Market gardeners who work without herbicide spend much of the spring hoeing by hand between young plants. They need a field weeding robot: a wheeled rover that stands over a vegetable bed, tells crop from weeds, hoes the soil between the plants and drives on. About 10 will be built a year for small farms, so it must be cheap for a field machine, and a farm workshop must be able to repair it.

The grower sets it up with a laptop, which needs a place on the machine. In hard sun a light shade cloth is laid over it, so that the bed is evenly lit. With its power off, the rover must still roll by hand. Path spacing differs a little from farm to farm. The farms already own 24 V chargers.

| Need | Target or limit |
|---|---|
| Beds | up to 1,000 mm wide, outer rows 800 mm apart, paths 450 mm |
| Overall size | 1,900 wide, 2,200 long, 1,600 mm high at most |
| Wheel spacing | adjustable by 40 mm |
| Area hoed at one stop | at least 800 x 800 mm |
| Hoeing | 40 mm deep, in gaps of 100 mm between plants |
| Hoe's position at work | within 15 mm |
| Crop height | 150 mm when weeded, 400 mm when driven over |
| Loads | tool 2 kg, laptop's place 50 N |
| Driving | 1 m/s; 10% slope on soft soil |
| Energy | 3 h a charge at a mean 200 W, 24 V |
| Mass | 150 kg at most |
| Safety | one button stops all motion; the rover then holds on the slope |
| Weather | outdoors, dust, a passing shower |

**Design reasoning**

**1. What the field does to the wheels**

At the 150 kg limit each wheel carries 150 x 9.81 / 4 = 368 N. On uneven ground two diagonal wheels may carry everything, 736 N each, so I design for 750 N. For a front wheel that meets a clod I take 400 N horizontally. The 10% slope asks 147 N, and soft soil, at an assumed tenth of the weight, another 147 N.

**2. Stand still, and move the hoe**

The rover could position the hoe along the bed with its wheels, which would save two rails. But lugged tyres can slip on soil by more than the 15 mm allowed. So the rover stops, and a gantry moves the hoe 940 mm across and 920 mm along. A camera under a ridge bar, 1,345 mm above the soil, needs a view of 33° to span 800 mm.

**3. A frame that fits the farm's paths**

The upper frame is a welded rectangle, 1,420 x 1,400. Under it hang two side frames with the wheels and boxes, held by square U-bolts. With these slack, each side slides 30 mm outward and its front stub still covers the whole clamp plate. One fully welded frame would be simpler but would fit one spacing.

All frame tube is 40 x 40 x 3 aluminium 6061-T6. The 13.9 m weigh about 16 kg; steel of 40 x 2 would weigh 32 kg. A load of 200 N in the middle of a cross member sags it about 1.1 mm over the 1,220 mm track.

**4. Two wheels push, two wheels steer**

With fixed front wheels the rover would turn by driving its rear wheels apart. Dragging the front tyres sideways takes 0.7 x 736 N x 1.5 m = 773 N m; the rear pair gives 65 / 0.23 x 1.22 = 345 N m at peak. So the front wheels are steered.

- **Drive.** The rear tyres are 460 mm across. The climb needs 294 x 0.23 / 2 = 34 N m a wheel. A brushed 24 V wheelchair gearmotor gives 36 rated and 65 peak. It stands upright outboard of the wheel, over the path. Its spring brake holds 75 N m, and a freewheel lever lets the rover be pushed.
- **Steering.** Turning a standing tyre at 736 N takes about 0.7 x 736 x 0.05 x 2/3 = 17 N m, for a contact patch of 50 mm radius. A stepper with a 77:1 gearbox is rated at 20 here. The 25 mm stainless shaft sees 400 N x 0.387 m = 155 N m at the fork's crown, about 101 MPa. Its two polymer bushes sit 395 mm apart, and the lower one takes about 805 N. An absolute encoder reads the angle after power-up.

**5. Belts across, a screw down**

The beam runs on V-wheels with a stepper at each end. One motor alone would rack it: 90 N x 1.248 m over wheels 110 mm apart loads them sideways with about 1 kN, shared by both rails. A 20-tooth pulley climbs a fixed belt, 40 mm a turn. At 90 N it needs 90 x 6.37 mm = 0.57 N m of the motor's 1.0.

The vertical axis has a Tr8 x 1.5 screw. A belt would drop the hoe when power fails; this screw's lead angle is under 4°, so it locks itself.

**6. A hoe that fits between plants**

Four aluminium blades hang from a 65 mm nylon head on a 30 x 3 tube. The blades' upper corners sweep 68 mm, so with 15 mm of error on each side they need 98 mm of a 100 mm gap. The gearmotor gives 2 N m at 300 rpm. With 90 N on the blades the tube carries 90 x 0.54 = 49 N m at its lower bearing, 31 MPa, and that bearing about 520 N. Both bearings sit in clamps bored after printing. An M10 bolt with a lock nut holds the head and sweeps 66 mm, so cleaning takes a spanner. A clevis pin would come out by hand, but its clip would sweep 76 mm and miss the gap by 76 + 2 x 15 - 100 = 6 mm.

**7. Power on one side, brains on the other**

Two 12 V, 35 Ah lead batteries store 840 Wh against the 600 Wh asked. They slide from behind into a plywood box on the left, which a screwed cover closes. The electronics box hangs on the right, joined by a thick lead under the front member. Two drag chains carry the gantry's leads; the hoe's lead hangs in a free loop for the vertical stroke.

The stop button opens one relay that feeds every motor, and the wheel brakes then close.

**8. Making ten a year**

- Frame tube: sawn and drilled in jigs, then TIG-welded. Blind rivet nuts give threads where no hand reaches inside.
- Plates and brackets: laser-cut, some bent from 5052, which bends without cracking more readily than 6061-T6.
- Clamps, blocks and covers: printed in PETG. The steering encoders' pulleys, the hoe head and the computers' carriers and hood: sintered PA12.
- Hubs, front axles and the hoe's spindle: turned.
- Battery box, electronics box and shelf: routed plywood, varnished; the boxes are screwed together on a bead of sealant, all but the battery box's cover and the electronics box's lid, which come off.
- Bought: gearmotors, steppers, wheels, bearings, rails, belts, connectors and boards. No piece made here needs a mould.

**9. Assembly and service**

1. Weld the frames and forks; clamp the side frames under the upper one.
2. Hang both boxes; bolt on gearmotors and rear wheels.
3. Build the gantry on the bench, lower it in, and set its rails parallel in their wide foot holes.
4. Clamp on the steering units, then masts, ridge and camera. Tie up the looms before the shelf, which covers two of the ties; then fit shelf and hoops. The hoops carry the shade cloth and come off by two wing nuts and one screw each.
5. Plug in the leads and connect the batteries last.

**10. Check against the brief**

The model that follows still lacks the changes I ask for below. They hold up the release, first those under driven-over crop and stop, which mend missed needs.

- Beds and paths: met. Set straight, the front tyres stand 1,060 mm apart inside. Their axle ends, 932 mm apart, and the collars on them pass over the bed's edges 130 mm up, outside the outer rows. The battery box reaches 840 mm from the middle, short of the next bed at 950.
- Size: met, 1,640 x 1,970 x 1,446 mm, and 1,700 wide at the widest setting.
- Wheel spacing: met, 60 mm, all of it outward; inward the shelf's U-bolts stop the stubs after 3 mm a side.
- Hoed area: met, 940 x 920 mm.
- Depth: met; the blades reach 56 mm below their head. Gap: met at 15 mm of error, with 2 mm in hand; the blades need 98 mm, and the head's bolt, about 50 mm above the soil, 66 + 2 x 15 = 96 mm.
- Position: to be tested. At 90 N the two 10 mm guide shafts let the blades move about 7 mm and the hoe's tube about 3, before belts and wheels add theirs. That leaves 5 mm: their share must be worked out, and thicker guide shafts fitted if it is more. I will hoe at low feed. The axes run open loop and the beam has one homing switch, so lost steps show only at the next homing; encoders on the belt axes must mend that.
- Crop weeded at 150 mm: met; the raised blades clear 194 mm.
- Crop driven over at 400 mm: missed in part. The frame's U-bolts clear 512 mm and the cable-tie tails 480, but the vertical axis hangs to 337 and the raised blades to 194. Parked at one end, its inner edge still reaches that side's outer row. The column must sit higher on the carriage, with a stroke of at least 400 + 40 = 440 mm; the room this leaves under hoops and camera has to be worked out.
- Tool of 2 kg: met, 20 N beside the lift's 300 N. Shelf: met; 50 N at its front edge bends the 18 mm board with about 0.5 MPa where it is cut out for the mast.
- Speed: not shown; 1 m/s takes 41.5 x 21 x 38 / 16 = 2,070 rpm of the motor, to be checked in its data sheet at 34 N m on the wheel. Slope: open; the torque has 6% in hand only if soft soil takes no more than a tenth of the weight. That and the grip are to be tested, and a stronger gearmotor fitted if it takes more.
- Energy: 71% of nominal capacity; to be tested, as lead batteries give less at this rate; if they fall short, larger ones must go in. In series they suit a 24 V charger made for lead; whether the farms' are has to be asked.
- Mass: about 115 kg, an estimate to be weighed.
- Stop: not met safely by one relay, as welded contacts would keep every motor fed; it needs a second in series, both monitored. The brakes hold 652 N against 147. Stopping distance is to be tested.
- Shower: to be tested with spray, and so is the controller's cooling under its hood. An open battery box, bare slots in the gantry controller's lid and dry plywood joints would let rain in. So the battery box has a rear cover, with a 10 mm slit above it for the batteries' gas; the box's top reaches 30 mm beyond the cover, and rain from behind must slant more than atan(30 / 10) = 71° to reach the slit. The top is no wider than the slit, so rain that slants from the side can still reach the slit's ends; they need cheeks. The hood on the slotted lid is open only downward. The fixed joints are sealed, and the electronics box's lid, which comes off to reach the fuses, closes on a foam gasket.
- Dust: not shown; the lift's screw and guides run bare and the controller's fan has no filter. The screw and guides need covers, the fan a filter.
- Crop told from weeds: to be tried on real beds.
- Repair: bolted parts need only hand tools; whether farms can TIG-weld aluminium is a question for the buyer.
- Cost: not costed; to be priced before release.

Also open: the aluminium blades will wear and must become steel. Each gearmotor hangs on three bolts without a locating spigot, so their grip must be calculated. The steering has no hard stop, only limits in its controller; one must be added. The heavy battery side loads the left wheels more; how much is to be weighed.

design.py (build123d, millimetres) builds the pieces and their assembly, and ends with product, the parts list, where each made piece names the folder of its shop programs. Part 1 of 6:

FILE: design.py
"""Bed-straddling weeding rover: tube frame, two driven and two steered wheels, a belt gantry and a rotary hoe."""
import math
from functools import cache

from build123d import *


# x runs across the bed, y from the frame's front face to the rear, z up from the soil.
X, Y, Z = Vector(1, 0, 0), Vector(0, 1, 0), Vector(0, 0, 1)
CUT = Mode.SUBTRACT
SIDES = (-1, 1)
CLEAR = {2: 2.4, 2.5: 2.8, 3: 3.4, 4: 4.5, 5: 5.5, 6: 6.6, 8: 9, 10: 11}  # clearance holes
PILOT = {2.2: 1.8, 2.9: 2.3, 3.9: 3.1, 3: 2, 4: 2.8}  # pilot holes of tapping and wood screws
TIGHT, BEDDED = 0.08, 0.3  # interference of press fits in plastics and plywood; play of printed pieces that are bedded in epoxy
RIVET_NUT = {4: (6, 10.5), 5: (7, 11.5)}  # hole and length

# Frame
TUBE, TUBE_R = 40, 3
WALL = 3
WIDTH, LENGTH = 1420, 1400
UNDER = 530  # underside of the lower frames
DECK = UNDER + 2 * TUBE  # top of the upper frame
SIDE_X = (WIDTH - TUBE) / 2
STUB = 440
CLAMP_PITCH, CLAMP_FRONT_X, CLAMP_REAR_X = 115, 392, 466  # with these U-bolts slack, the lower frames slide to the bed's width
CLAMP_T, CLAMP_W = 5, 66
U_SPAN, U_LONG, U_SHORT = 47, 98, 70
CABLE_HOLE, WIRE_HOLE, BEAM_HOLE = 22, 12, 7
MAST_TOP, MAST_PITCH, MAST_FOOT_T = 1440, 114, 10
MAST_L = MAST_TOP - DECK - MAST_FOOT_T
MAST_CABLE_Z, STOP_CABLE_Z, CAMERA_CABLE_Z = 655, 970, 1350
RIDGE_SCREW_Z = (1422, 1392)
RIDGE_PLATE_T, RIDGE_PLATE_H = 8, 65
RIDGE_L = LENGTH - 2 * (TUBE + RIDGE_PLATE_T)
RIDGE_CABLE_Y = 1320
HOOP_T, HOOP_W, HOOP_R = 3, 40, WIDTH / 2
HOOP_Y = (TUBE / 2, LENGTH / 2, LENGTH - TUBE / 2)
HOOP_Z = MAST_TOP - math.sqrt(HOOP_R**2 - (TUBE / 2) ** 2)  # the arc rests on the mast's edges
HOOP_LEG = HOOP_Z - (DECK - TUBE)
HANGER_Y, HANGER_PITCH = (550, 850), 28

# Rear drive
REAR_X, REAR_Y, REAR_R, REAR_W, LUGS = 610, 1470, 230, 102, 16  # tyre 4.00-10
RIM_R, RIM_DISC = 127, (5, 8)
STUD_CIRCLE, HUB_PILOT, HUB_BORE, HUB_L = 90, 34, 17, 62
HUB_FLANGE_D, HUB_FLANGE_T, HUB_BOSS_D = 115, 10, 40
HUB_KEY, HUB_KEY_DEPTH, HUB_KEYWAY = (50, 6, 6), 3.5, 11.3  # the wheelchair gearbox's 17 mm shaft takes a 6 mm key
HUB_WASHER = (8.4, 23, 4)
HUB_DRAW = 1  # the shaft ends short of the hub's face, so that its bolt clamps the hub
DRIVE_X, DRIVE_D = 715, 84
LEG_FOOT, MOTOR_PLATE_T, MOTOR_PLATE_W, MOTOR_PLATE_H = 175, 8, 90, 295
DRIVE_FACE = REAR_Y - LENGTH - MOTOR_PLATE_T
DRIVE_BOLTS = ((23, -30), (23, 45), (SIDE_X - DRIVE_X, 8))  # outward and up from the axle
WORM_RATIO, SPUR_RATIO = 21, 38 / 16
LAYSHAFT = (30.4, 44.6)  # behind and above the axle
CAN_Z, BELL_Z, CAP_Z, CAP_H = 100, 215, 245, 45
CAP_SCREW_R, ENCODER_SCREW_R = 35.5, 23
BRAKE_D, BRAKE_H, BRAKE_DISC, WHEEL_ENCODER_H = 60, 22, (48, 3, 7), 10  # the disc's diameter and faces; all under the cap
ENCODER_Z = CAP_Z + BRAKE_H
GEAR_CASE_W, FREEWHEEL = 76, (-22, 62)

# Steering
POST_X, POST_PLATE_T = 580, 10
POST_Y = -POST_PLATE_T - TUBE / 2
POST_PLATE_X, POST_BOLT_X, POST_U_Z = 570, (-75, -45, 45, 75), (510, 626)
CRUSH_D = 12  # sleeves that keep the post plate's bolts from crushing the tube
FRONT_R, FRONT_W, FRONT_HUB = 150, 100, 75  # tyre 4.00-4
AXLE_D, AXLE_WALL, AXLE_L = 25, 2.5, 228
AXLE_TURNED, LEAD_IN = AXLE_D - 0.02, 1  # g6 in the wheel's bearings; chamfer of shaft ends and bores
CROWN_TOP, CROWN_L, FORK_T, THIN_WALL = 387, 136, 8, 2
SPACER_D, SPACER_WALL, SPACER_L = 32, 3, 30
STEM_D, STEM_TOP, STEM_KEY = 25, 880, (22, 8, 7)  # DIN 6885 key
STEM_L = STEM_TOP - CROWN_TOP + TUBE
STEM_KEY_Z, STEM_KEY_DEPTH = STEM_TOP - 14, 4
THRUST_T, BUSH_D, BUSH_L, BUSH_FLANGE, BUSH_FLANGE_D, INSERT_FLANGE, INSERT_L = 2, 28, 21, 1.5, 35, 5, 30
COLLAR_D, COLLAR_W = 40, 16  # DIN 705 A 25, on the axles and the steering shafts
POST_FOOT, POST_TOP = CROWN_TOP + THRUST_T + BUSH_FLANGE + INSERT_FLANGE, 800
HEAD_W, HEAD_D, HEAD_T, HEAD_FOOT, HEAD_TOP = 60, 54, 3, 742, 912
HEAD_SCREW_X, SLEEVE_H, SLEEVE_BOLT_Z = 24.5, 64, (757, 797)
BLOCK_SCREW_Z, BLOCK_WEB, HOE_WEB = (863, 879, 895), 6, 8
SHELF_Z, SHELF_T = 840, 8
ENCODER_X, ENCODER_D, ENCODER_H, ENCODER_CIRCLE = 60, 38, 35, 28
PULLEY_Z, PULLEY_TEETH, PULLEY_HUB_D = 823, 56, 40
COUPLER_Z, COUPLER_D, COUPLER_L, COUPLER_SET = 853, 45, 50, (13, 40)  # it reaches over the gearbox's key
GEARBOX_D, GEARBOX_PILOT, GEARBOX_CIRCLE, GEARBOX_SHAFT, GEARBOX_H = 54, 32, 40, 12, 74
GEARBOX_KEY, GEARBOX_KEYWAY = 4, GEARBOX_SHAFT / 2 + 1.8  # DIN 6885 key on the 12 mm shaft
STEER_RATIO, HOE_RATIO = 77, 14

# NEMA 23 face, and GT2 belt
NEMA, NEMA_HOLES, NEMA_PILOT, NEMA_SHAFT, NEMA_FLAT, NEMA_L, NEMA_FLANGE = 57, 47.14, 38.1, 6.35, 0.5, 51, 5
GANTRY_SHAFT, GANTRY_SHAFT_L, PLUG = 8, 30, (16, 9, 10)  # the gantry motors' shafts run right through their pulleys
BELT_W, BELT_T, BELT_PITCH, DRIVE_TEETH = 6, 1.4, 2, 20
BELT_GRIP, BELT_TAIL, BELT_SET = 13.5, 12, 3  # reach into a clamp, turned-up end, and slots that set a closed belt
TENSION_V, TENSION_INSERT, CLAMP_SLEEVE_D = 28, 8, 8  # height of the belts' tension rods above a rail's centre

# Gantry: u is outward from a belt's centre line, v is up from a rail's
RAIL_X, RAIL_Z, RAIL_L, RAIL_W, RAIL_H, SLOT_PITCH = 624, 665, 1330, 20, 40, 20
RAIL_Y = (LENGTH - RAIL_L) / 2
BRACKET_T, RAIL_BRACKET_W, RAIL_FOOT, RAIL_FOOT_HOLE, RAIL_CORNER = 3, 36, 33, (9, 21), (6, 12)
BEAM_Y, BEAM_Z, CARRIAGE_X = 200, 755, 442
Y_RANGE, X_RANGE = (-20, 900), (-912, 28)
WHEEL_U, WHEEL_V, WHEEL_Y, WHEEL_R, ECCENTRIC = 10, 32.4, 55, 12.2, 0.6
IDLER_Y, IDLER_R, MOTOR_V = 19.5, 7, 44
IDLER_V = RAIL_H / 2 + 2 * BELT_T + IDLER_R
PLATE_U, PLATE_T, Y_MOTOR_Y = 19, 6, 250
WHEEL_SHIM = 1  # picked from 0.5 to 1.5 at assembly, so that each wheel sits on its ridge whatever the carriage's walls measure
WHEEL_SPACER = PLATE_U - WHEEL_U - 5 - WHEEL_SHIM
BEAM_L = 2 * (RAIL_X + PLATE_U)
CARRIAGE_L, CARRIAGE_W, CARRIAGE_H, CARRIAGE_RISE = 160, 70, 150, 5
STOP_L, STOP_TOP, STOP_SCREW, SWITCH_Y, SWITCH_PITCH, SWITCH_T = 40, 34, 22, 8.5, 9.5, 6.4
CHAIN_Y, CHAIN_W, CHAIN_H, LINK, CHAIN_BEND_X, CHAIN_END_Y = 93, 30, 18, 20, -90, 1300
TRAY_Z, TRAY_W, TRAY_H, TRAY_L = 711, 40, 20, BEAM_L - 8
LEDGE, LEDGE_HOLES, LEDGE_LEG, LEDGE_BOLT = 50, (28, 42), 28, (8, 19)
RISER_TOP, RISER_LEG, RISER_HOLES = 832, 98, (75, 90)
CHAIN_HOLES = LEDGE_HOLES[1] - LEDGE_HOLES[0]
CHAIN_X = BEAM_L / 2 + PLATE_T + sum(LEDGE_HOLES) / 2
TOW_X, TOW_Z, TOW_W, TOW_HOLES = -70, TRAY_Z + BRACKET_T + 1, 16, (19, 31)  # the carriage's arm that tows its chain

# Z axis: y is measured from the beam's centre
COLUMN_Y, COLUMN_FOOT, COLUMN_TOP, COLUMN_SCREW_V = 45, 345, 957, (-45, 52)
GUIDE_X, GUIDE_D, GUIDE_L, GUIDE_FOOT = 46, 10, 600, 349
BAR_L, BAR_H, BAR_T, SUPPORT_T, SUPPORT_PITCH = 136, 20, 6, 14, 32
BAR_Y = COLUMN_Y + RAIL_W / 2
GUIDE_Y = BAR_Y + BAR_T + 20  # SK10 centre height
BAR_Z = (GUIDE_FOOT + SUPPORT_T / 2, GUIDE_FOOT + GUIDE_L - SUPPORT_T / 2)
LEAD_Y, LEAD_D, LEAD_L, LEAD, Z_MOTOR_Y, Z_PLATE_T, FLANGE_PITCH = 78, 8, 630, 1.5, 3, 5, 37  # Tr8 x 1.5, KFL08
RUNNER_Z, RUNNER_L, RUNNER_W, RUNNER_H, RUNNER_BORE, RUNNER_HOLES = (760, 860), 35, 40, 13, 19, (28, 21)  # SC10
Z_RANGE = (BAR_Z[0] - RUNNER_Z[0] + (SUPPORT_T + RUNNER_L) / 2, BAR_Z[1] - RUNNER_Z[1] - (SUPPORT_T + RUNNER_L) / 2)
SLIDE_Y, SLIDE_W, SLIDE_FOOT, SLIDE_TOP = GUIDE_Y + RUNNER_H + Z_PLATE_T, 136, 690, 905
HOLDER_Z, HOLDER_H, HOLDER_SCREW_X, NUT_CIRCLE = 816, 24, 9, 16
Z_SWITCH = (25, COLUMN_TOP - Z_RANGE[1] - SWITCH_Y)
CLAMP_Z, HOE_CLAMP_H, HOE_CLAMP_D, HOE_EAR, HOE_EAR_X, HOE_REACH = (692, 788, 880), 24, 66, 14, 55, 38
HOE_Y = SLIDE_Y + Z_PLATE_T + HOE_REACH
HOE_D, HOE_WALL, HOE_FOOT, HOE_TOP, HOE_BOLT = 30, 3, 207, 850, 25
DISC_BOLT_Z, DISC_BOLT_HOLE = 20, 10.2  # M10 x 50, the shortest that fills its lock nut; a socket clears the blades' screws
HOE_BEARING = (35, 47, 7)  # 6807
SPINDLE_SEAT_D, SPINDLE_RELIEF_D, HOE_HOUSING_D = HOE_BEARING[0] + 0.01, HOE_BEARING[0] - 0.3, HOE_BEARING[1] - 0.05  # k5 on the spindle; a light press in the bored plastic
HOE_BEARING_Z = (CLAMP_Z[0], CLAMP_Z[1] + HOE_CLAMP_H - HOE_BEARING[2])
SPINDLE_D, SPINDLE_NECK_D, SPINDLE_BORE, SPINDLE_COLLAR, SPINDLE_L = 40, 33.5, HOE_D + 0.15, 8, 147
SPINDLE_Z = CLAMP_Z[0] - SPINDLE_COLLAR
CIRCLIP_T, CIRCLIP_GROOVE = 1.5, (33, 1.6)  # DIN 471 35
GUARD_D, GUARD_T, GUARD_Z, GUARD_SCREW = 60, 2.4, CLAMP_Z[1] + HOE_CLAMP_H + 0.5, (43, 13)
HOE_PLUG_D, HOE_PLUG_L, HOE_COUPLING_L, HOE_SET_Z = HOE_D - 2 * HOE_WALL - 0.2, 30, 40, 27
DISC_D, DISC_T, BLADE_BOLT = 65, 14, (20, 7)
BLADE_T, BLADE_W, BLADE_TIP, BLADE_L, BLADE_NECK, BLADE_LAND = 4, 24, 8, 66, 12, 0.5
BLADE_BEND_X, BLADE_TAB, BLADE_LEAN = 24, 11.5, 8  # from the hoe's axis to the bend's; degrees that a blade leans inward

# Boxes and shelf: x0, x1, y0, y1, z0, z1
CASE, CASE_T = (590, 800, 370, 1060, 265, UNDER), 10
GASKET = 2  # depth of the lid's rebate, to which its foam tape is pressed
STRAP_L, STRAP_W, STRAP_T, STRAP_BOLT_X = 230, 50, 5, 80
CRATE, CRATE_T = (-840, -590, 420, 1000, 228, UNDER - STRAP_T), 20
CRATE_X = (CRATE[0] + CRATE[1]) / 2
BATTERY_SEAT = 5
COVER_GAP, EAVE = 10, 40  # the batteries' gas leaves above the rear cover, under the overhanging top
CRATE_FLOOR = CRATE[4] + CRATE_T - BATTERY_SEAT
BATTERY, BATTERY_Y, TIE_Y, TIE_BAR = (130, 195, 165), (657, 857), 967, 20
TIE_SEAT, TIE_END, POLE_X, POLE_Y, POLE_D, POLE_H = 12, 12, 45, 75, 14, 12  # the bar hooks into the front wall, and one rod draws its rear end down
TIE_BAR_L = TIE_Y + TIE_END - (CRATE[2] + 2 * CRATE_T - TIE_SEAT)
BATTERY_TOP = CRATE_FLOOR + BATTERY[2]
FUSE_AT, FUSE_PITCH, FUSE_H = (CRATE_X - 45, 940), 80, 26  # under the roof, just inside the rear cover
BATTERY_PLUG_Z, PLUG_PLATE, PLUG_PLATE_T, PLUG_PLATE_PITCH = 376, 150, 6, 130
BATTERY_PLUG_L, MAIN_PLUG_L, SMALL_PLUG_L, PLUG_TAIL = 110, 120, 65, 9
MAIN_PLUG, ROCKER, ROCKER_SIZE = (700, 468), (762, 465), (22, 30)
BLANK, BLANK_SIZE = (692, 336), (165, 58)
SNAP_WALL, SNAP_ROOM, SNAP_PLAY, BARB = 2.5, 6, 0.1, 0.6  # the plywood is rebated from inside to what a snap-in body grips
DISPLAY, DISPLAY_SIZE = (700, 340), (72, 36)
FRONT_PLUGS, REAR_PLUGS = ((735, 405), (675, 405)), ((690, 480), (630, 465), (750, 480), (690, 420), (750, 420))
DIN_Y, DIN_Z, DIN_L, DIN_H, DIN_BOLT = 715, 400, 500, 7.5, 238  # TS35
BRIDGE, BRIDGE_HOLES = (700, 960), (64, 100)
BOARD_W, BOARD_T, BOARD_FRONT, BOARD_BACK, BOARD_U_X, LIP_T, LIP_H = 610, 18, -258, 60, 264, 12, 30
BOARD_TOP = DECK + BOARD_T
LOOM_D, FRONT_TIE_X, REAR_TIE_X, STUB_TIE_X, TIE_W, TIE_T = 14, (-85, 165), (-200, 130, 230), 472, 4.8, 1.2
LEAD_TIE_X, LEAD_CONNECTOR_D, LEAD_CONNECTOR_L = -590, 26, 110
WHITE_AT, WHITE, WHITE_LID = (180, -122), (256, 185, 134), 32
WHITE_GLAND_X, WHITE_GLAND_Z, WHITE_UNO = (-95, -40, 15, 70), 55, (85, 0)
STRIP_AT, STRIP_WAYS, STRIP_PITCH = (82, -62), 8, 8
DRIVER_X, DRIVER_PITCH = (-72, 8), 112
STOP_Z, STOP_BOX, STOP_BASE, STOP_LID, STOP_PITCH = 1045, 72, 30, 25, 40
CAMERA_Y, CAMERA, CAMERA_SCREW_Y, CAMERA_CABLE_Y = 705, (46, 130, 52), 52, 25
ZERO_Y, ZERO_HOLES, LENS_HOLES = -15, (23, 58), [(s * 10.5, y) for s in SIDES for y in (0, -12.5)]  # Raspberry Pi camera v2: its lens lies between one pair of holes
CONTROL_Y, CONTROL, CONTROL_SCREW_Y = 1265, (66, 130, 52), 42
CONTROL_BOARD_Y, CONTROL_GLAND, CONTROL_GROMMET, GROMMET_HOLE, TUB_WALL = -16, (12, 20), (-12, 35), 26, 2.4
CONTROL_VENT_Y = (-38, 0, 38)
CONTROL_HOOD = (51, 29, 12)  # half the width, top edge and depth of the drip hood
CONTROL_FAN_Y, FAN_SEAT, FAN_PILOT, HOE_RELAY_Z = CONTROL_VENT_Y[0], 4, 6.2, 26  # the stepper shield's fan sits inside the lid, above the hoe's relay
PI_HOLES, HAT, PCB_T, HAT_GAP, POST_H = (58, 49), (65, 56), 1.6, 11, 6  # Raspberry Pi HAT outline
UNO_HOLES = ((-20.3, -24.1), (-19, 24.1), (31.8, -19), (31.8, 8.9))  # Arduino Uno outline
USB_AT, USB_SHELL, USB_PLUG_L = (-38, 11.5, 7), (8.4, 7.8, 8), 28  # mouth and shell of the USB-B socket
LID_HOLES, STOP_HOLES = (WHITE[0] - 16, WHITE[1] - 16), (STOP_BOX - 16, STOP_BOX - 16)
TUB_CORNER, TUB_FLOOR = 9, 4
CASE_SCREW, CRATE_SCREW, PLATE_SCREW = (3, 30), (4, 45), (3, 20)
CARRIER, HOOD_H, HOOD_HOLES = (100, 80, 7), 62, (80, 70)
FAN_W, FAN_T, FAN_BORE, FAN_PITCH = 30, 10, 28, 24


# ---------------------------------------------------------------- features

def on(point, way=Z, across=None):
    """The place at a point whose z points along way."""
    return Location(Plane(origin=Vector(point), z_dir=Vector(way), x_dir=across))


def grid(dx, dy, z=0):
    return [(i * dx / 2, j * dy / 2, z) for i in SIDES for j in SIDES]


def circle(d, count, z=0, start=0):
    turns = [math.radians(start + 360 * k / count) for k in range(count)]
    return [(d / 2 * math.cos(t), d / 2 * math.sin(t), z) for t in turns]


def block(x0, x1, y0, y1, z0, z1, mode=Mode.ADD):
    with Locations(((x0 + x1) / 2, (y0 + y1) / 2, (z0 + z1) / 2)):
        Box(abs(x1 - x0), abs(y1 - y0), abs(z1 - z0), mode=mode)


def bosses(d, points, way, length, mode=Mode.ADD):
    with Locations(*[on(p, way) for p in points]):
        Cylinder(d / 2, length, align=(Align.CENTER, Align.CENTER, Align.MIN), mode=mode)


def holes(d, points, way, depth):
    bosses(d, points, way, depth, CUT)


def slots(d, travel, points, depth, turn=0):
    """Slots up from z = 0, along x or turned from it."""
    with BuildSketch() as s:
        with Locations(*points):
            SlotCenterToCenter(travel, d, rotation=turn)
    extrude(s.sketch, depth, dir=Z, mode=CUT)


def countersinks(head, points, way):
    with Locations(*[on(p, way) for p in points]):
        Cone(head / 2, 0, head / 2, align=(Align.CENTER, Align.CENTER, Align.MIN), mode=CUT)


def outline(points, plane=Plane.XY, radius=0):
    with BuildSketch(plane) as s:
        with BuildLine():
            Polyline(*points, close=True)
        make_face()
        if radius:
            fillet(s.vertices(), radius)
    return s.sketch


def slab(w, d, radius, z0, z1, at=(0, 0), mode=Mode.ADD):
    with BuildSketch(Plane.XY.offset(z0)) as s:
        with Locations(at):
            RectangleRounded(w, d, radius) if radius else Rectangle(w, d)
    extrude(s.sketch, z1 - z0, dir=Z, mode=mode)


def hexagon(flats, z0, z1, mode=Mode.ADD):
    with BuildSketch(Plane.XY.offset(z0)) as s:
        RegularPolygon(flats / 2, 6, major_radius=False)
    extrude(s.sketch, z1 - z0, dir=Z, mode=mode)


def turned(profile, mode=Mode.ADD):
    """Revolves (radius, z) points about z."""
    revolve(outline(profile, Plane.XZ), Axis.Z, mode=mode)


def ring(bore, d, z0, z1):
    turned([(bore / 2, z0), (d / 2, z0), (d / 2, z1), (bore / 2, z1)])


def square_tube(length, mitres=(), side=TUBE, wall=WALL, radius=TUBE_R):
    """A tube along x; mitred ends are short on the +y side."""
    with BuildSketch(Plane.YZ) as s:
        RectangleRounded(side, side, radius)
        if radius > wall:
            RectangleRounded(side - 2 * wall, side - 2 * wall, radius - wall, mode=CUT)
        else:
            Rectangle(side - 2 * wall, side - 2 * wall, mode=CUT)
    extrude(s.sketch, length / 2, both=True)
    for end in mitres:
        split(bisect_by=Plane(origin=(end * (length - side) / 2, 0, 0), z_dir=(-end, -1, 0)))


def lead_in(bore, point, way, size=LEAD_IN):
    countersinks(bore + 2 * size, [point], way)


def make_ring(bore, d, length):
    with BuildPart() as p:
        ring(bore, d, 0, length)
    return p.part


# ---------------------------------------------------------------- standard parts

FLATS = {3: 5.5, 4: 7, 5: 8, 6: 10, 8: 13, 10: 16}
CAP_HEAD = {2: 3.8, 2.5: 4.5, 3: 5.5, 4: 7, 5: 8.5, 6: 10, 8: 13}
BUTTON_HEAD = {3: 5.7, 4: 7.6, 5: 9.5, 6: 10.5}
HEX_HEAD = {5: 3.5, 6: 4, 8: 5.3, 10: 6.4}
NUT = {3: (2.4, 4), 4: (3.2, 5), 5: (4.7, 6.2), 6: (5.2, 7), 8: (6.8, 9.2), 10: (8.4, 11.4)}
WASHER = {5: (5.3, 10, 1), 6: (6.4, 12, 1.6), 8: (8.4, 16, 1.6), 10: (10.5, 20, 2)}


@cache
def make_standard(name):
    kind, size = name.split()
    d, length = ([float(v) for v in size.lstrip("M").split("x")] + [0])[:2]
    r = d / 2
    shank = [(0, -length), (0.38 * d, -length), (r, 0.12 * d - length)]
    point = [(0, -length), (0.1 * d, -length), (r, (1.2 if kind == "WOOD" else 0.8) * d - length)]
    with BuildPart() as p:
        if kind == "ISO4762":
            h = CAP_HEAD[d] / 2
            turned([*shank, (r, 0), (h, 0), (h, 0.9 * d), (h - 0.08 * d, d), (0, d)])
            hexagon(0.8 * d, 0.45 * d, d, CUT)
        elif kind == "ISO7380":
            h = BUTTON_HEAD[d] / 2
            turned([*shank, (r, 0), (h, 0), (h, 0.08 * d), (0.88 * h, 0.26 * d), (0.42 * h, 0.55 * d), (0, 0.55 * d)])
            hexagon(0.6 * d, 0.2 * d, d, CUT)
        elif kind == "ISO10642":
            turned([*shank, (r, -0.62 * d), (1.12 * d, 0), (0, 0)])
            hexagon(0.6 * d, -0.4 * d, 0, CUT)
        elif kind == "ISO4017":
            turned([*shank, (r, 0), (0, 0)])
            hexagon(FLATS[d], 0, HEX_HEAD[d])
        elif kind in ("ISO4026", "ROD"):
            turned([*shank, (r, 0), (0, 0)])
            if kind == "ISO4026":
                hexagon(r, -0.45 * d, 0, CUT)
        elif kind in ("WOOD", "TAPPING"):
            head = [(r, -r), (d, 0), (0, 0)] if kind == "WOOD" else [(r, 0), (0.95 * d, 0), (0.95 * d, 0.48 * d), (0.62 * d, 0.83 * d), (0, 0.83 * d)]
            turned(point + head)
            with Locations((0, 0, head[-1][1]), on((0, 0, head[-1][1]), Z, Y)):
                Box(0.9 * d, 0.2 * d, 0.7 * d, mode=CUT)
        elif kind == "ISO10511":
            hexagon(FLATS[d], 0, NUT[d][0])
            bosses(0.92 * FLATS[d], [(0, 0, 0)], Z, NUT[d][1])
            holes(d, [(0, 0, 0)], Z, NUT[d][1])
        elif kind == "DIN315":
            turned([(0, 0), (d, 0), (0.8 * d, 1.3 * d), (0, 1.3 * d)])
            for s in SIDES:
                wing = [(s * a * d, b * d) for a, b in ((0.7, 0.3), (2.5, 1.9), (2.5, 2.3), (1.7, 2.6), (0.7, 1.3))]
                extrude(outline(wing, Plane.XZ), 0.2 * d, both=True)
            holes(d, [(0, 0, 0)], Z, 3 * d)
        elif kind == "ISO7089":
            ring(*WASHER[d][:2], 0, WASHER[d][2])
        elif kind == "INSERT":
            ring(d, d + 1, -length, 0)
        elif kind == "GLAND":
            turned([(5, -8), (r, -8), (r, 3.5), (7.6, 3.5), (7.6, 5.5), (10.6, 5.5), (10.6, 19), (7.6, 25), (5, 25)])
            hexagon(19, 0, 3.5)
            holes(10, [(0, 0, 0)], Z, 4)
    return p.part


def make_u_bolt(leg):
    """Square U-bolt M6: the bridge bears on z = 0, the legs point down."""
    half = U_SPAN / 2
    with BuildPart() as p:
        with BuildLine() as path:
            FilletPolyline((0, -half, -leg), (0, -half, 3), (0, half, 3), (0, half, -leg), radius=6)
        with BuildSketch(Plane(origin=(0, -half, -leg))):
            Circle(3)
        sweep(path=path.line)
    return p.part


def make_collar(bore, d, width, screw):
    """Set collar DIN 705."""
    with BuildPart() as p:
        ring(bore + 0.05, d, 0, width)
        holes(screw, [(0, 0, width / 2)], X, d)
    return p.part


def make_key(length, width, height):
    """Parallel key DIN 6885 A, along x."""
    with BuildPart() as p:
        with BuildSketch():
            SlotOverall(length, width)
        extrude(amount=height)
    return p.part


def make_rivet_nut(d):
    """Flush with the wall's face at z = 0; the fold that setting raises behind the wall is not drawn."""
    hole, length = RIVET_NUT[d]
    with BuildPart() as p:
        ring(d, hole, -length, 0)
        holes(d + 0.4, [(0, 0, 0)], -Z, length / 2)
    return p.part


def make_slot_nut():
    """M5 nut for a slot along y that opens upward at z = 0."""
    with BuildPart() as p:
        extrude(outline([(-4.8, -1.8), (4.8, -1.8), (4.8, -3.4), (3.1, -5.8), (-3.1, -5.8), (-4.8, -3.4)], Plane.XZ), 5, both=True)
        holes(5, [(0, 0, 0)], -Z, 7)
    return p.part


# ---------------------------------------------------------------- frame

def make_cross_member(front):
    with BuildPart() as p:
        square_tube(WIDTH, SIDES)
        feet = [(s * RAIL_X + k * RAIL_FOOT_HOLE[0], RAIL_Y - RAIL_FOOT_HOLE[1] - TUBE / 2, TUBE / 2) for s in SIDES for k in SIDES]
        holes(RIVET_NUT[5][0], feet, -Z, WALL)
        if front:
            holes(CABLE_HOLE, [(0, -TUBE / 2, 0)], Y, WALL)
    return p.part


def make_front_member():
    return make_cross_member(True)


def make_rear_member():
    return make_cross_member(False)


def make_side_tube(chain):
    with BuildPart() as p:
        square_tube(LENGTH, SIDES)
        holes(RIVET_NUT[5][0], [(y - LENGTH / 2, -TUBE / 2, 0) for y in HOOP_Y], Y, WALL)
        if chain:
            holes(3, [(CHAIN_END_Y - LENGTH / 2, SIDE_X - CHAIN_X + k * CHAIN_HOLES / 2, TUBE / 2) for k in SIDES], -Z, WALL)
    return p.part


def make_left_side_tube():
    return make_side_tube(False)


def make_right_side_tube():
    return make_side_tube(True)


def make_lower_side_tube():
    with BuildPart() as p:
        square_tube(LENGTH, SIDES)
        holes(RIVET_NUT[5][0], [(y - LENGTH / 2 + k * HANGER_PITCH / 2, 0, -TUBE / 2) for y in HANGER_Y for k in SIDES], Z, WALL)
    return p.part


def make_front_stub():
    with BuildPart() as p:
        square_tube(STUB, [1])
        for d, s in zip((CLEAR[8], CRUSH_D + 0.5), SIDES):
            holes(d, [(POST_PLATE_X + x - (WIDTH - STUB) / 2, s * TUBE / 2, 0) for x in POST_BOLT_X], -s * Y, WALL)
    return p.part


def make_rear_stub():
    with BuildPart() as p:
        square_tube(STUB, [1])
    return p.part


def make_clamp_plate():
    with BuildPart() as p:
        slab(CLAMP_PITCH + 30, CLAMP_W, 4, 0, CLAMP_T)
        holes(CLEAR[6], grid(CLAMP_PITCH, U_SPAN), Z, CLAMP_T)
    return p.part


def make_mast_foot():
    with BuildPart() as p:
        slab(MAST_PITCH + 24, CLAMP_W, 4, 0, MAST_FOOT_T)
        holes(CLEAR[6], grid(MAST_PITCH, U_SPAN), Z, MAST_FOOT_T)
    return p.part


def make_mast(front):
    """x is up, -y is the outer face."""
    def along(z):
        return z - MAST_TOP + MAST_L / 2

    with BuildPart() as p:
        square_tube(MAST_L)
        holes(10, [(along(z), -TUBE / 2, 0) for z in RIDGE_SCREW_Z], Y, WALL)
        holes(CLEAR[5], [(along(z), TUBE / 2, 0) for z in RIDGE_SCREW_Z], -Y, WALL)
        holes(CABLE_HOLE, [(along(MAST_CABLE_Z), -TUBE / 2, 0)], Y, WALL)
        if front:
            holes(RIVET_NUT[4][0], [(along(STOP_Z + k * STOP_PITCH / 2), -TUBE / 2, 0) for k in SIDES], Y, WALL)
            holes(WIRE_HOLE, [(along(STOP_CABLE_Z), 0, -TUBE / 2)], Z, WALL)
        else:
            holes(WIRE_HOLE, [(along(CAMERA_CABLE_Z), TUBE / 2, 0)], -Y, WALL)
    return p.part


def make_front_mast():
    return make_mast(True)


def make_rear_mast():
    return make_mast(False)


def make_mast_plug():
    """Ribbed tube insert with an M5 thread."""
    with BuildPart() as p:
        slab(TUBE - 2 * WALL, TUBE - 2 * WALL, 2, -12, 0)
        holes(5, [(0, 0, 0)], -Z, 12)
    return p.part


def make_ridge():
    middle = LENGTH / 2
    with BuildPart() as p:
        square_tube(RIDGE_L)
        holes(RIVET_NUT[5][0], [(0, 0, TUBE / 2)], -Z, WALL)
        holes(RIVET_NUT[4][0], [(CAMERA_Y - middle + k * CAMERA_SCREW_Y, 0, -TUBE / 2) for k in SIDES], Z, WALL)
        holes(WIRE_HOLE, [(y - middle, 0, -TUBE / 2) for y in (CAMERA_Y + CAMERA_CABLE_Y, RIDGE_CABLE_Y)], Z, WALL)
    return p.part


def make_ridge_plate():
    """Its top edge lies at y = 0."""
    with BuildPart() as p:
        slab(TUBE, RIDGE_PLATE_H, 2, 0, RIDGE_PLATE_T, (0, -RIDGE_PLATE_H / 2))
        holes(5, [(0, z - MAST_TOP, 0) for z in RIDGE_SCREW_Z], Z, RIDGE_PLATE_T)
    return p.part


def make_bush(hole, wall):
    """Keeps a cable from the edge of a hole; its flange lies on z = 0."""
    with BuildPart() as p:
        turned([(hole / 2 - 1, -wall), ((hole + TIGHT) / 2, -wall), ((hole + TIGHT) / 2, 0), (hole / 2 + 1.2, 0), (hole / 2 + 1.2, 1), (hole / 2 - 1, 1)])
    return p.part


def make_cable_tie(tail, span=TUBE, loom=LOOM_D + 11):
    """Round a cross member, alone or with the stub beside it, and the looms that lie on its -z face."""
    half, side, back = TUBE / 2, span / 2, span / 2 - 14
    shape = [(side, half), (-side, half), (-side, -half), (-back, -half - loom), (back, -half - loom), (side, -half)]
    with BuildPart() as p:
        with BuildSketch(Plane.YZ):
            inside = add(outline(shape, radius=TUBE_R))
            offset(amount=TIE_T)
            add(inside, mode=CUT)
        extrude(amount=TIE_W / 2, both=True)
        block(-4, 4, -3, 3, -half - loom, -half - loom - 6)
        block(-TIE_W / 2, TIE_W / 2, -TIE_T / 2, TIE_T / 2, -half - loom, -half - loom - tail)
    return p.part


def make_hoop():
    outer = HOOP_R + HOOP_T
    with BuildPart() as p:
        with BuildSketch(Plane.XZ):
            Circle(outer)
            Circle(HOOP_R, mode=CUT)
            split(bisect_by=Plane.XZ, keep=Keep.BOTTOM)
            with Locations(*[(s * (HOOP_R + HOOP_T / 2), -HOOP_LEG / 2) for s in SIDES]):
                Rectangle(HOOP_T, HOOP_LEG)
        extrude(amount=HOOP_W / 2, both=True)
        holes(CLEAR[5], [(-outer, 0, TUBE / 2 - HOOP_LEG)], X, 2 * outer)
        holes(CLEAR[5], [(0, 0, outer)], -Z, 2 * HOOP_T)
    return p.part


# ---------------------------------------------------------------- rear drive

def make_drive_leg():
    """x is up; the gearbox's bolt goes in through the front wall and bears on the rear one."""
    length = UNDER - LEG_FOOT
    with BuildPart() as p:
        square_tube(length)
        for d, s in zip((CAP_HEAD[8] + 2, CLEAR[8]), SIDES):
            holes(d, [(REAR_R + DRIVE_BOLTS[2][1] - LEG_FOOT - length / 2, s * TUBE / 2, 0)], -s * Y, WALL)
    return p.part


def make_motor_plate():
    """x is outward and y up, from the motor's axis at the height of the axle."""
    with BuildPart() as p:
        slab(MOTOR_PLATE_W, MOTOR_PLATE_H, 6, -MOTOR_PLATE_T / 2, MOTOR_PLATE_T / 2, (0, LEG_FOOT - REAR_R + MOTOR_PLATE_H / 2))
        holes(CLEAR[8], [(x, y, -MOTOR_PLATE_T / 2) for x, y in DRIVE_BOLTS], Z, MOTOR_PLATE_T)
    return p.part


def make_right_gear_case():
    """Case of the wheelchair gearbox: the axle runs along x, the motor stands on top."""
    with BuildPart() as p:
        extrude(outline([(-45, -48), (60, -48), (60, 90), (-45, 90)], Plane.YZ, 22), GEAR_CASE_W / 2, both=True)
        block(-35, 35, -DRIVE_FACE, -40, -42, 60)
        slab(88, 88, 16, 86, CAN_Z)
        bosses(52, [(-41, 0, 0)], X, 82)
        bosses(36, [(-41, *LAYSHAFT)], X, 82)
        extrude(outline([(-41, -44), (56, -44), (56, 84), (-41, 84)], Plane.YZ, 18), 26, both=True, mode=CUT)
        holes(42, [(-41, 0, 0)], X, 79)
        holes(26, [(-34, *LAYSHAFT)], X, 68)
        holes(16, [(0, 0, 80)], Z, 20)
        holes(26, [(0, 0, CAN_Z)], -Z, 8)
        holes(8, [(x, -DRIVE_FACE, z) for x, z in DRIVE_BOLTS], Y, 18)
    return p.part


def make_left_gear_case():
    with BuildPart() as p:
        add(mirror(make_right_gear_case(), Plane.YZ, mode=Mode.PRIVATE))
    return p.part


def make_drive_stator():
    """Steel can with two curved magnets."""
    with BuildPart() as p:
        ring(58, DRIVE_D - 6, CAN_Z + 14, CAN_Z + 96)
        block(-8, 8, -50, 50, CAN_Z, BELL_Z, CUT)
        ring(DRIVE_D - 8, DRIVE_D, CAN_Z, BELL_Z)
    return p.part


def make_drive_end_bell():
    """Carries the two brushes under their caps, and the tail bearing."""
    with BuildPart() as p:
        turned([(30, BELL_Z), (DRIVE_D / 2, BELL_Z), (DRIVE_D / 2, CAP_Z), (6, CAP_Z), (6, CAP_Z - 2), (13, CAP_Z - 2), (13, CAP_Z - 10), (30, CAP_Z - 10)])
        for s in SIDES:
            bosses(17, [(0, s * 30, BELL_Z + 12)], s * Y, 20)
            block(-4, 4, s * 14.3, s * 32, BELL_Z + 5, BELL_Z + 15)
        holes(4, circle(2 * CAP_SCREW_R, 2, CAP_Z), -Z, 12)
    return p.part


def make_drive_armature():
    """Worm, shaft, wound core and commutator."""
    steps = [(6.1, 28, 62), (4.98, 62, 108), (22, 108, 116), (28, 116, 194), (22, 194, 204), (14, 204, 232), (4.98, 232, CAP_Z), (4, CAP_Z, ENCODER_Z + 9)]
    with BuildPart() as p:
        turned([(0, 28), *[(r, z) for r, z0, z1 in steps for z in (z0, z1)], (0, ENCODER_Z + 9)])
    return p.part


def make_drive_layshaft():
    """Worm wheel and pinion at their pitch circles; z points outward."""
    with BuildPart() as p:
        turned([(0, -33.5), (4.98, -33.5), (4.98, -25.8), (8, -25.8), (8, -6), (24, -6), (24, 6), (8, 6), (8, 9), (15.8, 9), (15.8, 25.8), (4.98, 25.8), (4.98, 33.5), (0, 33.5)])
    return p.part


def make_drive_shaft():
    """Output shaft with its spur gear; z points outward."""
    end = REAR_X - DRIVE_X
    with BuildPart() as p:
        turned([(0, end + HUB_DRAW), (HUB_BORE / 2 - 0.01, end + HUB_DRAW), (HUB_BORE / 2 - 0.01, end + HUB_L), (9.98, end + HUB_L), (9.98, -25.8), (13, -25.8), (13, 10), (37.8, 10), (37.8, 24), (13, 24), (13, 25.8), (9.98, 25.8), (9.98, 37.5), (0, 37.5)])
        with BuildSketch(Plane(origin=(HUB_BORE / 2 - HUB_KEY_DEPTH, 0, end + HUB_L / 2), x_dir=Z, z_dir=X)):
            SlotOverall(*HUB_KEY[:2])
        extrude(amount=HUB_KEY[2], mode=CUT)
        holes(8, [(0, 0, end + HUB_DRAW)], Z, 20)
    return p.part


def make_freewheel_lever():
    """Takes the layshaft out of mesh, so that the rover can be pushed against its brakes; drawn engaged."""
    with BuildPart() as p:
        bosses(16, [(0, 0, 0)], Z, 9)
        extrude(outline([(0, 6), (0, 9), (-10, 9), (-40, 24), (-41, 21.5), (-11, 6)], Plane.XZ), 5, both=True)
    return p.part


def make_wheel_brake():
    """Springs clamp the disc until the coil draws them back; base plate, pressure plate and magnet are drawn in one."""
    r, (d, low, high) = BRAKE_D / 2, BRAKE_DISC
    with BuildPart() as p:
        turned([(12, 0), (r, 0), (r, BRAKE_H), (6, BRAKE_H), (6, high), (d / 2 + 1, high), (d / 2 + 1, low), (12, low)])
        holes(3, circle(2 * ENCODER_SCREW_R, 2, BRAKE_H, 90), -Z, 8)
    return p.part


def make_brake_disc():
    """On the armature's tail, drawn released."""
    d, low, high = BRAKE_DISC
    with BuildPart() as p:
        turned([(4, 0.5), (9, 0.5), (9, low + 0.1), (d / 2, low + 0.1), (d / 2, high - 0.1), (4, high - 0.1)])
    return p.part


def make_wheel_encoder():
    """On the brake's back; its keyed plug also takes the brake's two cores."""
    h = WHEEL_ENCODER_H
    with BuildPart() as p:
        turned([(6, 0), (19, 0), (19, h), (0, h), (0, h - 0.8), (17, h - 0.8), (17, 1), (6, 1)])
        for s in SIDES:
            block(-5, 5, s * 18, s * (ENCODER_SCREW_R + 4), 0, 3)
        block(17.5, 28, -8, 8, 1, h)
        holes(CLEAR[3], circle(2 * ENCODER_SCREW_R, 2, 0, 90), Z, 3)
    return p.part


def make_encoder_disc():
    with BuildPart() as p:
        turned([(4, 2), (5.5, 2), (5.5, 5), (15, 5), (15, 6), (5.5, 6), (5.5, 8.5), (4, 8.5)])
    return p.part


def make_encoder_cap():
    r = DRIVE_D / 2
    with BuildPart() as p:
        turned([(r - 3, 0), (r, 0), (r, CAP_H - 3), (r - 3, CAP_H), (0, CAP_H), (0, CAP_H - 3), (r - 3, CAP_H - 3)])
        for s in SIDES:
            slab(9, 12, 1, 0, CAP_H - 3, (s * CAP_SCREW_R, 0))
        holes(CLEAR[4], circle(2 * CAP_SCREW_R, 2), Z, CAP_H)
        holes(16.3, [(0, 0, 0)], Z, CAP_H)
    return p.part


HUB_PROFILE = [(HUB_PILOT / 2 - 1, 0), (HUB_PILOT / 2, 1), (HUB_PILOT / 2, RIM_DISC[1]), (HUB_FLANGE_D / 2 - 1, RIM_DISC[1]), (HUB_FLANGE_D / 2, RIM_DISC[1] + 1),
               (HUB_FLANGE_D / 2, RIM_DISC[1] + HUB_FLANGE_T - 1), (HUB_FLANGE_D / 2 - 1, RIM_DISC[1] + HUB_FLANGE_T), (HUB_BOSS_D / 2 + 3, RIM_DISC[1] + HUB_FLANGE_T),
               (HUB_BOSS_D / 2, RIM_DISC[1] + HUB_FLANGE_T + 3), (HUB_BOSS_D / 2, HUB_L - 1), (HUB_BOSS_D / 2 - 1, HUB_L)]


def make_hub():
    r = HUB_BORE / 2
    with BuildPart() as p:
        turned([(r, 0), *HUB_PROFILE, (r + 0.5, HUB_L), (r, HUB_L - 0.5)])
        block(0, HUB_KEYWAY, -HUB_KEY[1] / 2, HUB_KEY[1] / 2, 0, HUB_L, CUT)
        holes(CLEAR[10], circle(STUD_CIRCLE, 4, RIM_DISC[1], 45), Z, HUB_FLANGE_T)
    return p.part


def make_rear_rim():
    """Pressed steel rim 10 inch with its dished disc and valve; z points outward."""
    r, (a, b) = RIM_R, RIM_DISC
    bed = [(r + 14, -43), (r + 14, -41), (r, -38), (r, -24), (r - 14, -16), (r - 14, 16), (r, 24), (r, 38), (r + 14, 41), (r + 14, 43)]
    well = [(r - 2, 40), (r - 2, 25), (r - 16, 17), (r - 16, -4), (r - 34, -4), (r - 52, b), (HUB_PILOT / 2 + 0.2, b), (HUB_PILOT / 2 + 0.2, a), (r - 53, a), (r - 35, -7), (r - 16, -7), (r - 16, -17), (r - 2, -25), (r - 2, -40)]
    with BuildPart() as p:
        turned(bed + well)
        bosses(8, [(r - 10, 0, -19)], (-1, 0, -1), 28)
        holes(CLEAR[10], circle(STUD_CIRCLE, 4, a, 45), Z, b - a)
    return p.part


def tyre_section(bead, crown, half, seat, lip, shoulder, wall=0):
    """Round-shouldered casing from bead to bead, less wall."""
    flank = crown - half - 12
    side = [(bead, seat - wall), (lip, seat + 3 - wall), (flank + wall / 4, half - wall), (crown - wall, half - wall)]
    with BuildSketch(Plane.XZ) as s:
        Polygon(*[(r, -z) for r, z in side], *side[::-1], align=None)
        fillet(s.vertices().group_by(Axis.X)[3], shoulder - wall)
        fillet(s.vertices().group_by(Axis.X)[2], 35 - wall)
    return s.sketch


def make_rear_tyre():
    """Lugged tyre 4.00-10."""
    half = REAR_W / 2
    lug = [(-22, -6), (-10, -8), (14, 22), (25, half + 3), (11, half + 3), (2, 25)]
    tread = [(REAR_R - 46, half), (REAR_R - 14, half - 2), (REAR_R - 3, 28), (REAR_R, 0)]
    with BuildPart() as p:
        for k in range(2 * LUGS):
            plane = Plane.YZ.rotated((0, 0, 180 * k / LUGS)).offset(REAR_R - 50)
            extrude(outline([(y, SIDES[k % 2] * z) for y, z in lug], plane), 55, dir=plane.z_dir)
        turned(tread + [(r, -z) for r, z in tread[-2::-1]], Mode.INTERSECT)
        revolve(tyre_section(RIM_R, REAR_R - 14, half - 1, 38, RIM_R + 14, 34), Axis.Z)
        revolve(tyre_section(RIM_R, REAR_R - 14, half - 1, 38, RIM_R + 14, 34, 7), Axis.Z, mode=CUT)
    return p.part


# ---------------------------------------------------------------- steering

def make_post_plate():
    """x is outward and y up, from the middle of the lower frame's tube."""
    low, high = (z - UNDER - TUBE / 2 for z in POST_U_Z)
    arm, half, offset = POST_BOLT_X[-1] + 13, TUBE / 2, POST_X - POST_PLATE_X
    inner, outer = -52, offset + 36
    cross = [(-arm, -half), (inner, -half), (inner, low - 14), (outer, low - 14), (outer, -half), (arm, -half),
             (arm, half), (outer, half), (outer, high + 14), (inner, high + 14), (inner, half), (-arm, half)]
    with BuildPart() as p:
        extrude(outline(cross, radius=5), POST_PLATE_T / 2, both=True)
        with BuildSketch():
            with Locations(*[(offset + k * U_SPAN / 2 - 10, y) for k in SIDES for y in (low, high)]):
                SlotCenterToCenter(20, 7.5)
        extrude(amount=POST_PLATE_T, both=True, mode=CUT)
        holes(CLEAR[8], [(x, 0, -POST_PLATE_T / 2) for x in POST_BOLT_X], Z, POST_PLATE_T)
    return p.part


def make_post():
    with BuildPart() as p:
        square_tube(POST_TOP - POST_FOOT, wall=THIN_WALL)
    return p.part


def make_post_insert():
    """Its bore is reamed for the bush."""
    inside = TUBE - 2 * THIN_WALL
    with BuildPart() as p:
        slab(TUBE - 1, TUBE - 1, TUBE_R, 0, INSERT_FLANGE)
        slab(inside - BEDDED, inside - BEDDED, 2, INSERT_FLANGE, INSERT_L)
        chamfer(p.edges().group_by(Axis.Z)[-1], 1)
        holes(BUSH_D, [(0, 0, 0)], Z, INSERT_L)
        lead_in(BUSH_D, (0, 0, 0), Z)
    return p.part


def make_post_bush():
    r, outer, flange, c = STEM_D / 2 + 0.05, (BUSH_D + TIGHT) / 2, BUSH_FLANGE_D / 2, LEAD_IN / 2
    with BuildPart() as p:
        turned([(r + c, 0), (flange, 0), (flange, BUSH_FLANGE), (outer, BUSH_FLANGE), (outer, BUSH_L - c), (outer - c, BUSH_L), (r + c, BUSH_L), (r, BUSH_L - c), (r, c)])
    return p.part


def make_fork_crown():
    """The shaft is welded to both walls; the upper seam is dressed flush for the thrust washer."""
    with BuildPart() as p:
        square_tube(CROWN_L, wall=THIN_WALL)
        holes(STEM_D + 0.25, [(0, 0, -TUBE / 2)], Z, TUBE)
    return p.part


def make_fork_leg():
    """y is up from the axle."""
    with BuildPart() as p:
        with BuildSketch() as s:
            Rectangle(TUBE, CROWN_TOP - FRONT_R, align=(Align.CENTER, Align.MIN))
            Circle(24)
            fillet(s.vertices().group_by(Axis.Y)[-1], 2)
            Circle(AXLE_D / 2 + 0.15, mode=CUT)
        extrude(amount=FORK_T)
    return p.part


def make_steering_shaft():
    with BuildPart() as p:
        bosses(STEM_D, [(0, 0, 0)], Z, STEM_L)
        chamfer(p.edges().filter_by(GeomType.CIRCLE), LEAD_IN)
        with BuildSketch(Plane(origin=(STEM_D / 2 - STEM_KEY_DEPTH, 0, STEM_L - STEM_TOP + STEM_KEY_Z), x_dir=Z, z_dir=X)):
            SlotOverall(*STEM_KEY[:2])
        extrude(amount=STEM_KEY[2], mode=CUT)
    return p.part

AXLE_PROFILE = [(AXLE_TURNED / 2 - LEAD_IN, 0), (AXLE_TURNED / 2, LEAD_IN), (AXLE_TURNED / 2, AXLE_L - LEAD_IN), (AXLE_TURNED / 2 - LEAD_IN, AXLE_L)]


def make_front_axle():
    bore = AXLE_D / 2 - AXLE_WALL
    with BuildPart() as p:
        turned([(bore, 0), *AXLE_PROFILE, (bore, AXLE_L)])
    return p.part


def make_axle_spacer():
    return make_ring(SPACER_D - 2 * SPACER_WALL, SPACER_D, SPACER_L)


def make_front_rim():
    """Ribbed plastic rim 4 inch, with two bearing seats."""
    h = FRONT_HUB / 2
    half = [(15, h - 9), (21, h - 9), (21, h - 0.5), (25, h - 0.5), (25, 3), (48, 3), (48, 30), (54, 36), (63, 36), (63, 33), (52, 30)]
    with BuildPart() as p:
        turned(half + [(r, -z) for r, z in half[::-1]])
        with PolarLocations(36.5, 10):
            Box(25, 2.5, 58)
    return p.part


def make_front_tyre():
    """Ribbed tyre 4.00-4, with notched shoulders."""
    with BuildPart() as p:
        revolve(tyre_section(52, FRONT_R, FRONT_W / 2, 30, 63, 46), Axis.Z)
        for z, r in ((-22, FRONT_R - 8), (-8, FRONT_R - 3), (8, FRONT_R - 3), (22, FRONT_R - 8)):
            turned([(r, z - 1.2), (FRONT_R + 2, z - 1.2), (FRONT_R + 2, z + 1.2), (r, z + 1.2)], CUT)
        with PolarLocations(FRONT_R - 10, 56):
            with Locations(*[Pos(0, 0, s * 40) * Rot(0, -s * 48, 0) for s in SIDES]):
                Box(18, 2.5, 28, mode=CUT)
        with PolarLocations(FRONT_R, 28):
            with Locations(*[Pos(0, y, z) * Rot(35, 0, 0) for y, z in ((0, 5.5), (16, -5.5), (16, 19.5), (0, -19.5))]):
                Box(11, 2.2, 8, mode=CUT)
        revolve(tyre_section(52, FRONT_R, FRONT_W / 2, 30, 63, 46, 7), Axis.Z, mode=CUT)
    return p.part


def make_post_sleeve():
    """Slit block that clamps the steering head on the post."""
    with BuildPart() as p:
        slab(HEAD_W, HEAD_D, 0, 0, SLEEVE_H)
        slab(TUBE, TUBE, TUBE_R, 0, SLEEVE_H, mode=CUT)
        block(0, HEAD_W, -0.75, 0.75, 0, SLEEVE_H, CUT)
        with BuildSketch(Plane.XZ):  # teardrops print without support
            with Locations(*[(s * HEAD_SCREW_X, z - HEAD_FOOT) for s in SIDES for z in SLEEVE_BOLT_Z]):
                Circle(CLEAR[5] / 2)
                Rectangle(CLEAR[5] / 2, CLEAR[5] / 2, rotation=45, align=Align.MIN)
        extrude(amount=HEAD_D / 2, both=True, mode=CUT)
    return p.part


def make_head_plate():
    """y is up from its lower edge."""
    height = HEAD_TOP - HEAD_FOOT
    with BuildPart() as p:
        slab(HEAD_W, height, 2, 0, HEAD_T, (0, height / 2))
        holes(CLEAR[5], [(s * HEAD_SCREW_X, z - HEAD_FOOT, 0) for s in SIDES for z in SLEEVE_BOLT_Z], Z, HEAD_T)
        holes(CLEAR[3], [(s * HEAD_SCREW_X, z - HEAD_FOOT, 0) for s in SIDES for z in (SHELF_Z + SHELF_T / 2, *BLOCK_SCREW_Z)], Z, HEAD_T)
    return p.part


def make_motor_block():
    """Hangs below the gearbox's face at z = 0, round the coupler."""
    depth = HEAD_TOP - SHELF_Z - SHELF_T
    with BuildPart() as p:
        slab(HEAD_W, HEAD_D, 0, -depth, 0)
        holes(49.5, [(0, 0, -BLOCK_WEB)], -Z, depth)
        holes(GEARBOX_PILOT + 0.3, [(0, 0, 0)], -Z, BLOCK_WEB)
        holes(CLEAR[4], circle(GEARBOX_CIRCLE, 4, 0, 45), -Z, BLOCK_WEB)
        holes(9.4, [(0, 0, COUPLER_Z + COUPLER_SET[1] - HEAD_TOP)], -X, HEAD_W)
        for s in SIDES:
            holes(PILOT[2.9], [(k * HEAD_SCREW_X, s * HEAD_D / 2, z - HEAD_TOP) for k in SIDES for z in BLOCK_SCREW_Z], -s * Y, 12)
    return p.part


def make_encoder_shelf():
    seats = [(ENCODER_X + x, y, 0) for x, y, z in circle(ENCODER_CIRCLE, 3)]
    with BuildPart() as p:
        slab(HEAD_W, HEAD_D, 0, 0, SHELF_T)
        block(0, ENCODER_X, -20, 20, 0, SHELF_T)
        bosses(40, [(ENCODER_X, 0, 0)], Z, SHELF_T)
        holes(STEM_D + 4, [(0, 0, 0)], Z, SHELF_T)
        holes(12, [(ENCODER_X, 0, 0)], Z, SHELF_T)
        slots(CLEAR[3], BELT_SET / 2, seats, SHELF_T)
        slots(6.4, BELT_SET / 2, seats, 3)
        for s in SIDES:
            holes(PILOT[2.9], [(k * HEAD_SCREW_X, s * HEAD_D / 2, SHELF_T / 2) for k in SIDES], -s * Y, 12)
    return p.part


def pulley_radius(teeth):
    return round(teeth * BELT_PITCH / math.pi / 2 - 0.254, 2)


def make_pulley(teeth, bore, hub, insert=False):
    """GT2 pulley: hub with a set screw, a track of 7 and a flange."""
    r = pulley_radius(teeth)
    with BuildPart() as p:
        with BuildSketch(Plane.XY.offset(7)):
            Circle(r)
            with PolarLocations(r - 0.15, teeth):
                Circle(0.58, mode=CUT)
        extrude(amount=7)
        bosses(hub, [(0, 0, 0)], Z, 7)
        bosses(hub, [(0, 0, 14)], Z, 1.5)
        holes(bore, [(0, 0, 0)], Z, 16)
        holes(3.2 if insert else 3, [(0, 0, 3.5)], X, hub)
        if insert:
            holes(4, [(hub / 2 - 4.2, 0, 3.5)], X, 5)
    return p.part


def make_shaft_pulley():
    return make_pulley(PULLEY_TEETH, STEM_D + 0.2, PULLEY_HUB_D, insert=True)


def make_encoder_pulley():
    return make_pulley(PULLEY_TEETH, 6.1, PULLEY_HUB_D, insert=True)


def make_closed_belt(teeth, centres):
    r = pulley_radius(teeth)
    with BuildPart() as p:
        with BuildSketch(Plane.XY.offset(7.5)):
            with Locations((centres / 2, 0)):
                SlotCenterToCenter(centres, 2 * (r + BELT_T))
                SlotCenterToCenter(centres, 2 * r, mode=CUT)
        extrude(amount=BELT_W)
    return p.part


def make_steering_encoder():
    with BuildPart() as p:
        turned([(3.03, 0), (ENCODER_D / 2, 0), (ENCODER_D / 2, 14), (ENCODER_D / 2 - 0.8, 14), (ENCODER_D / 2 - 0.8, 16), (ENCODER_D / 2, 16),
                (ENCODER_D / 2, ENCODER_H - 1), (ENCODER_D / 2 - 1, ENCODER_H), (0, ENCODER_H), (0, 20), (15.5, 20), (15.5, 14), (3.03, 14)])
        holes(3, circle(ENCODER_CIRCLE, 3), Z, 7)
    return p.part


def make_steering_encoder_shaft():
    foot = PULLEY_Z - SHELF_Z - SHELF_T
    with BuildPart() as p:
        turned([(0, foot), (3, foot), (3, 14.1), (14, 14.1), (14, 16), (0, 16)])
    return p.part


def make_coupler():
    """Keyed sleeve coupling 25 / 12."""
    step = STEM_TOP - COUPLER_Z + 1
    with BuildPart() as p:
        ring(GEARBOX_SHAFT + 0.04, COUPLER_D, 0, COUPLER_L)
        holes(STEM_D + 0.04, [(0, 0, 0)], Z, step)
        block(0, STEM_D / 2 + 3.3, -STEM_KEY[1] / 2, STEM_KEY[1] / 2, 0, step, CUT)
        block(0, GEARBOX_KEYWAY, -GEARBOX_KEY / 2, GEARBOX_KEY / 2, step, COUPLER_L, CUT)
        lead_in(STEM_D, (0, 0, 0), Z)
        lead_in(GEARBOX_SHAFT, (0, 0, COUPLER_L), -Z, LEAD_IN / 2)
        holes(6, [(0, 0, z) for z in COUPLER_SET], -X, COUPLER_D)
    return p.part
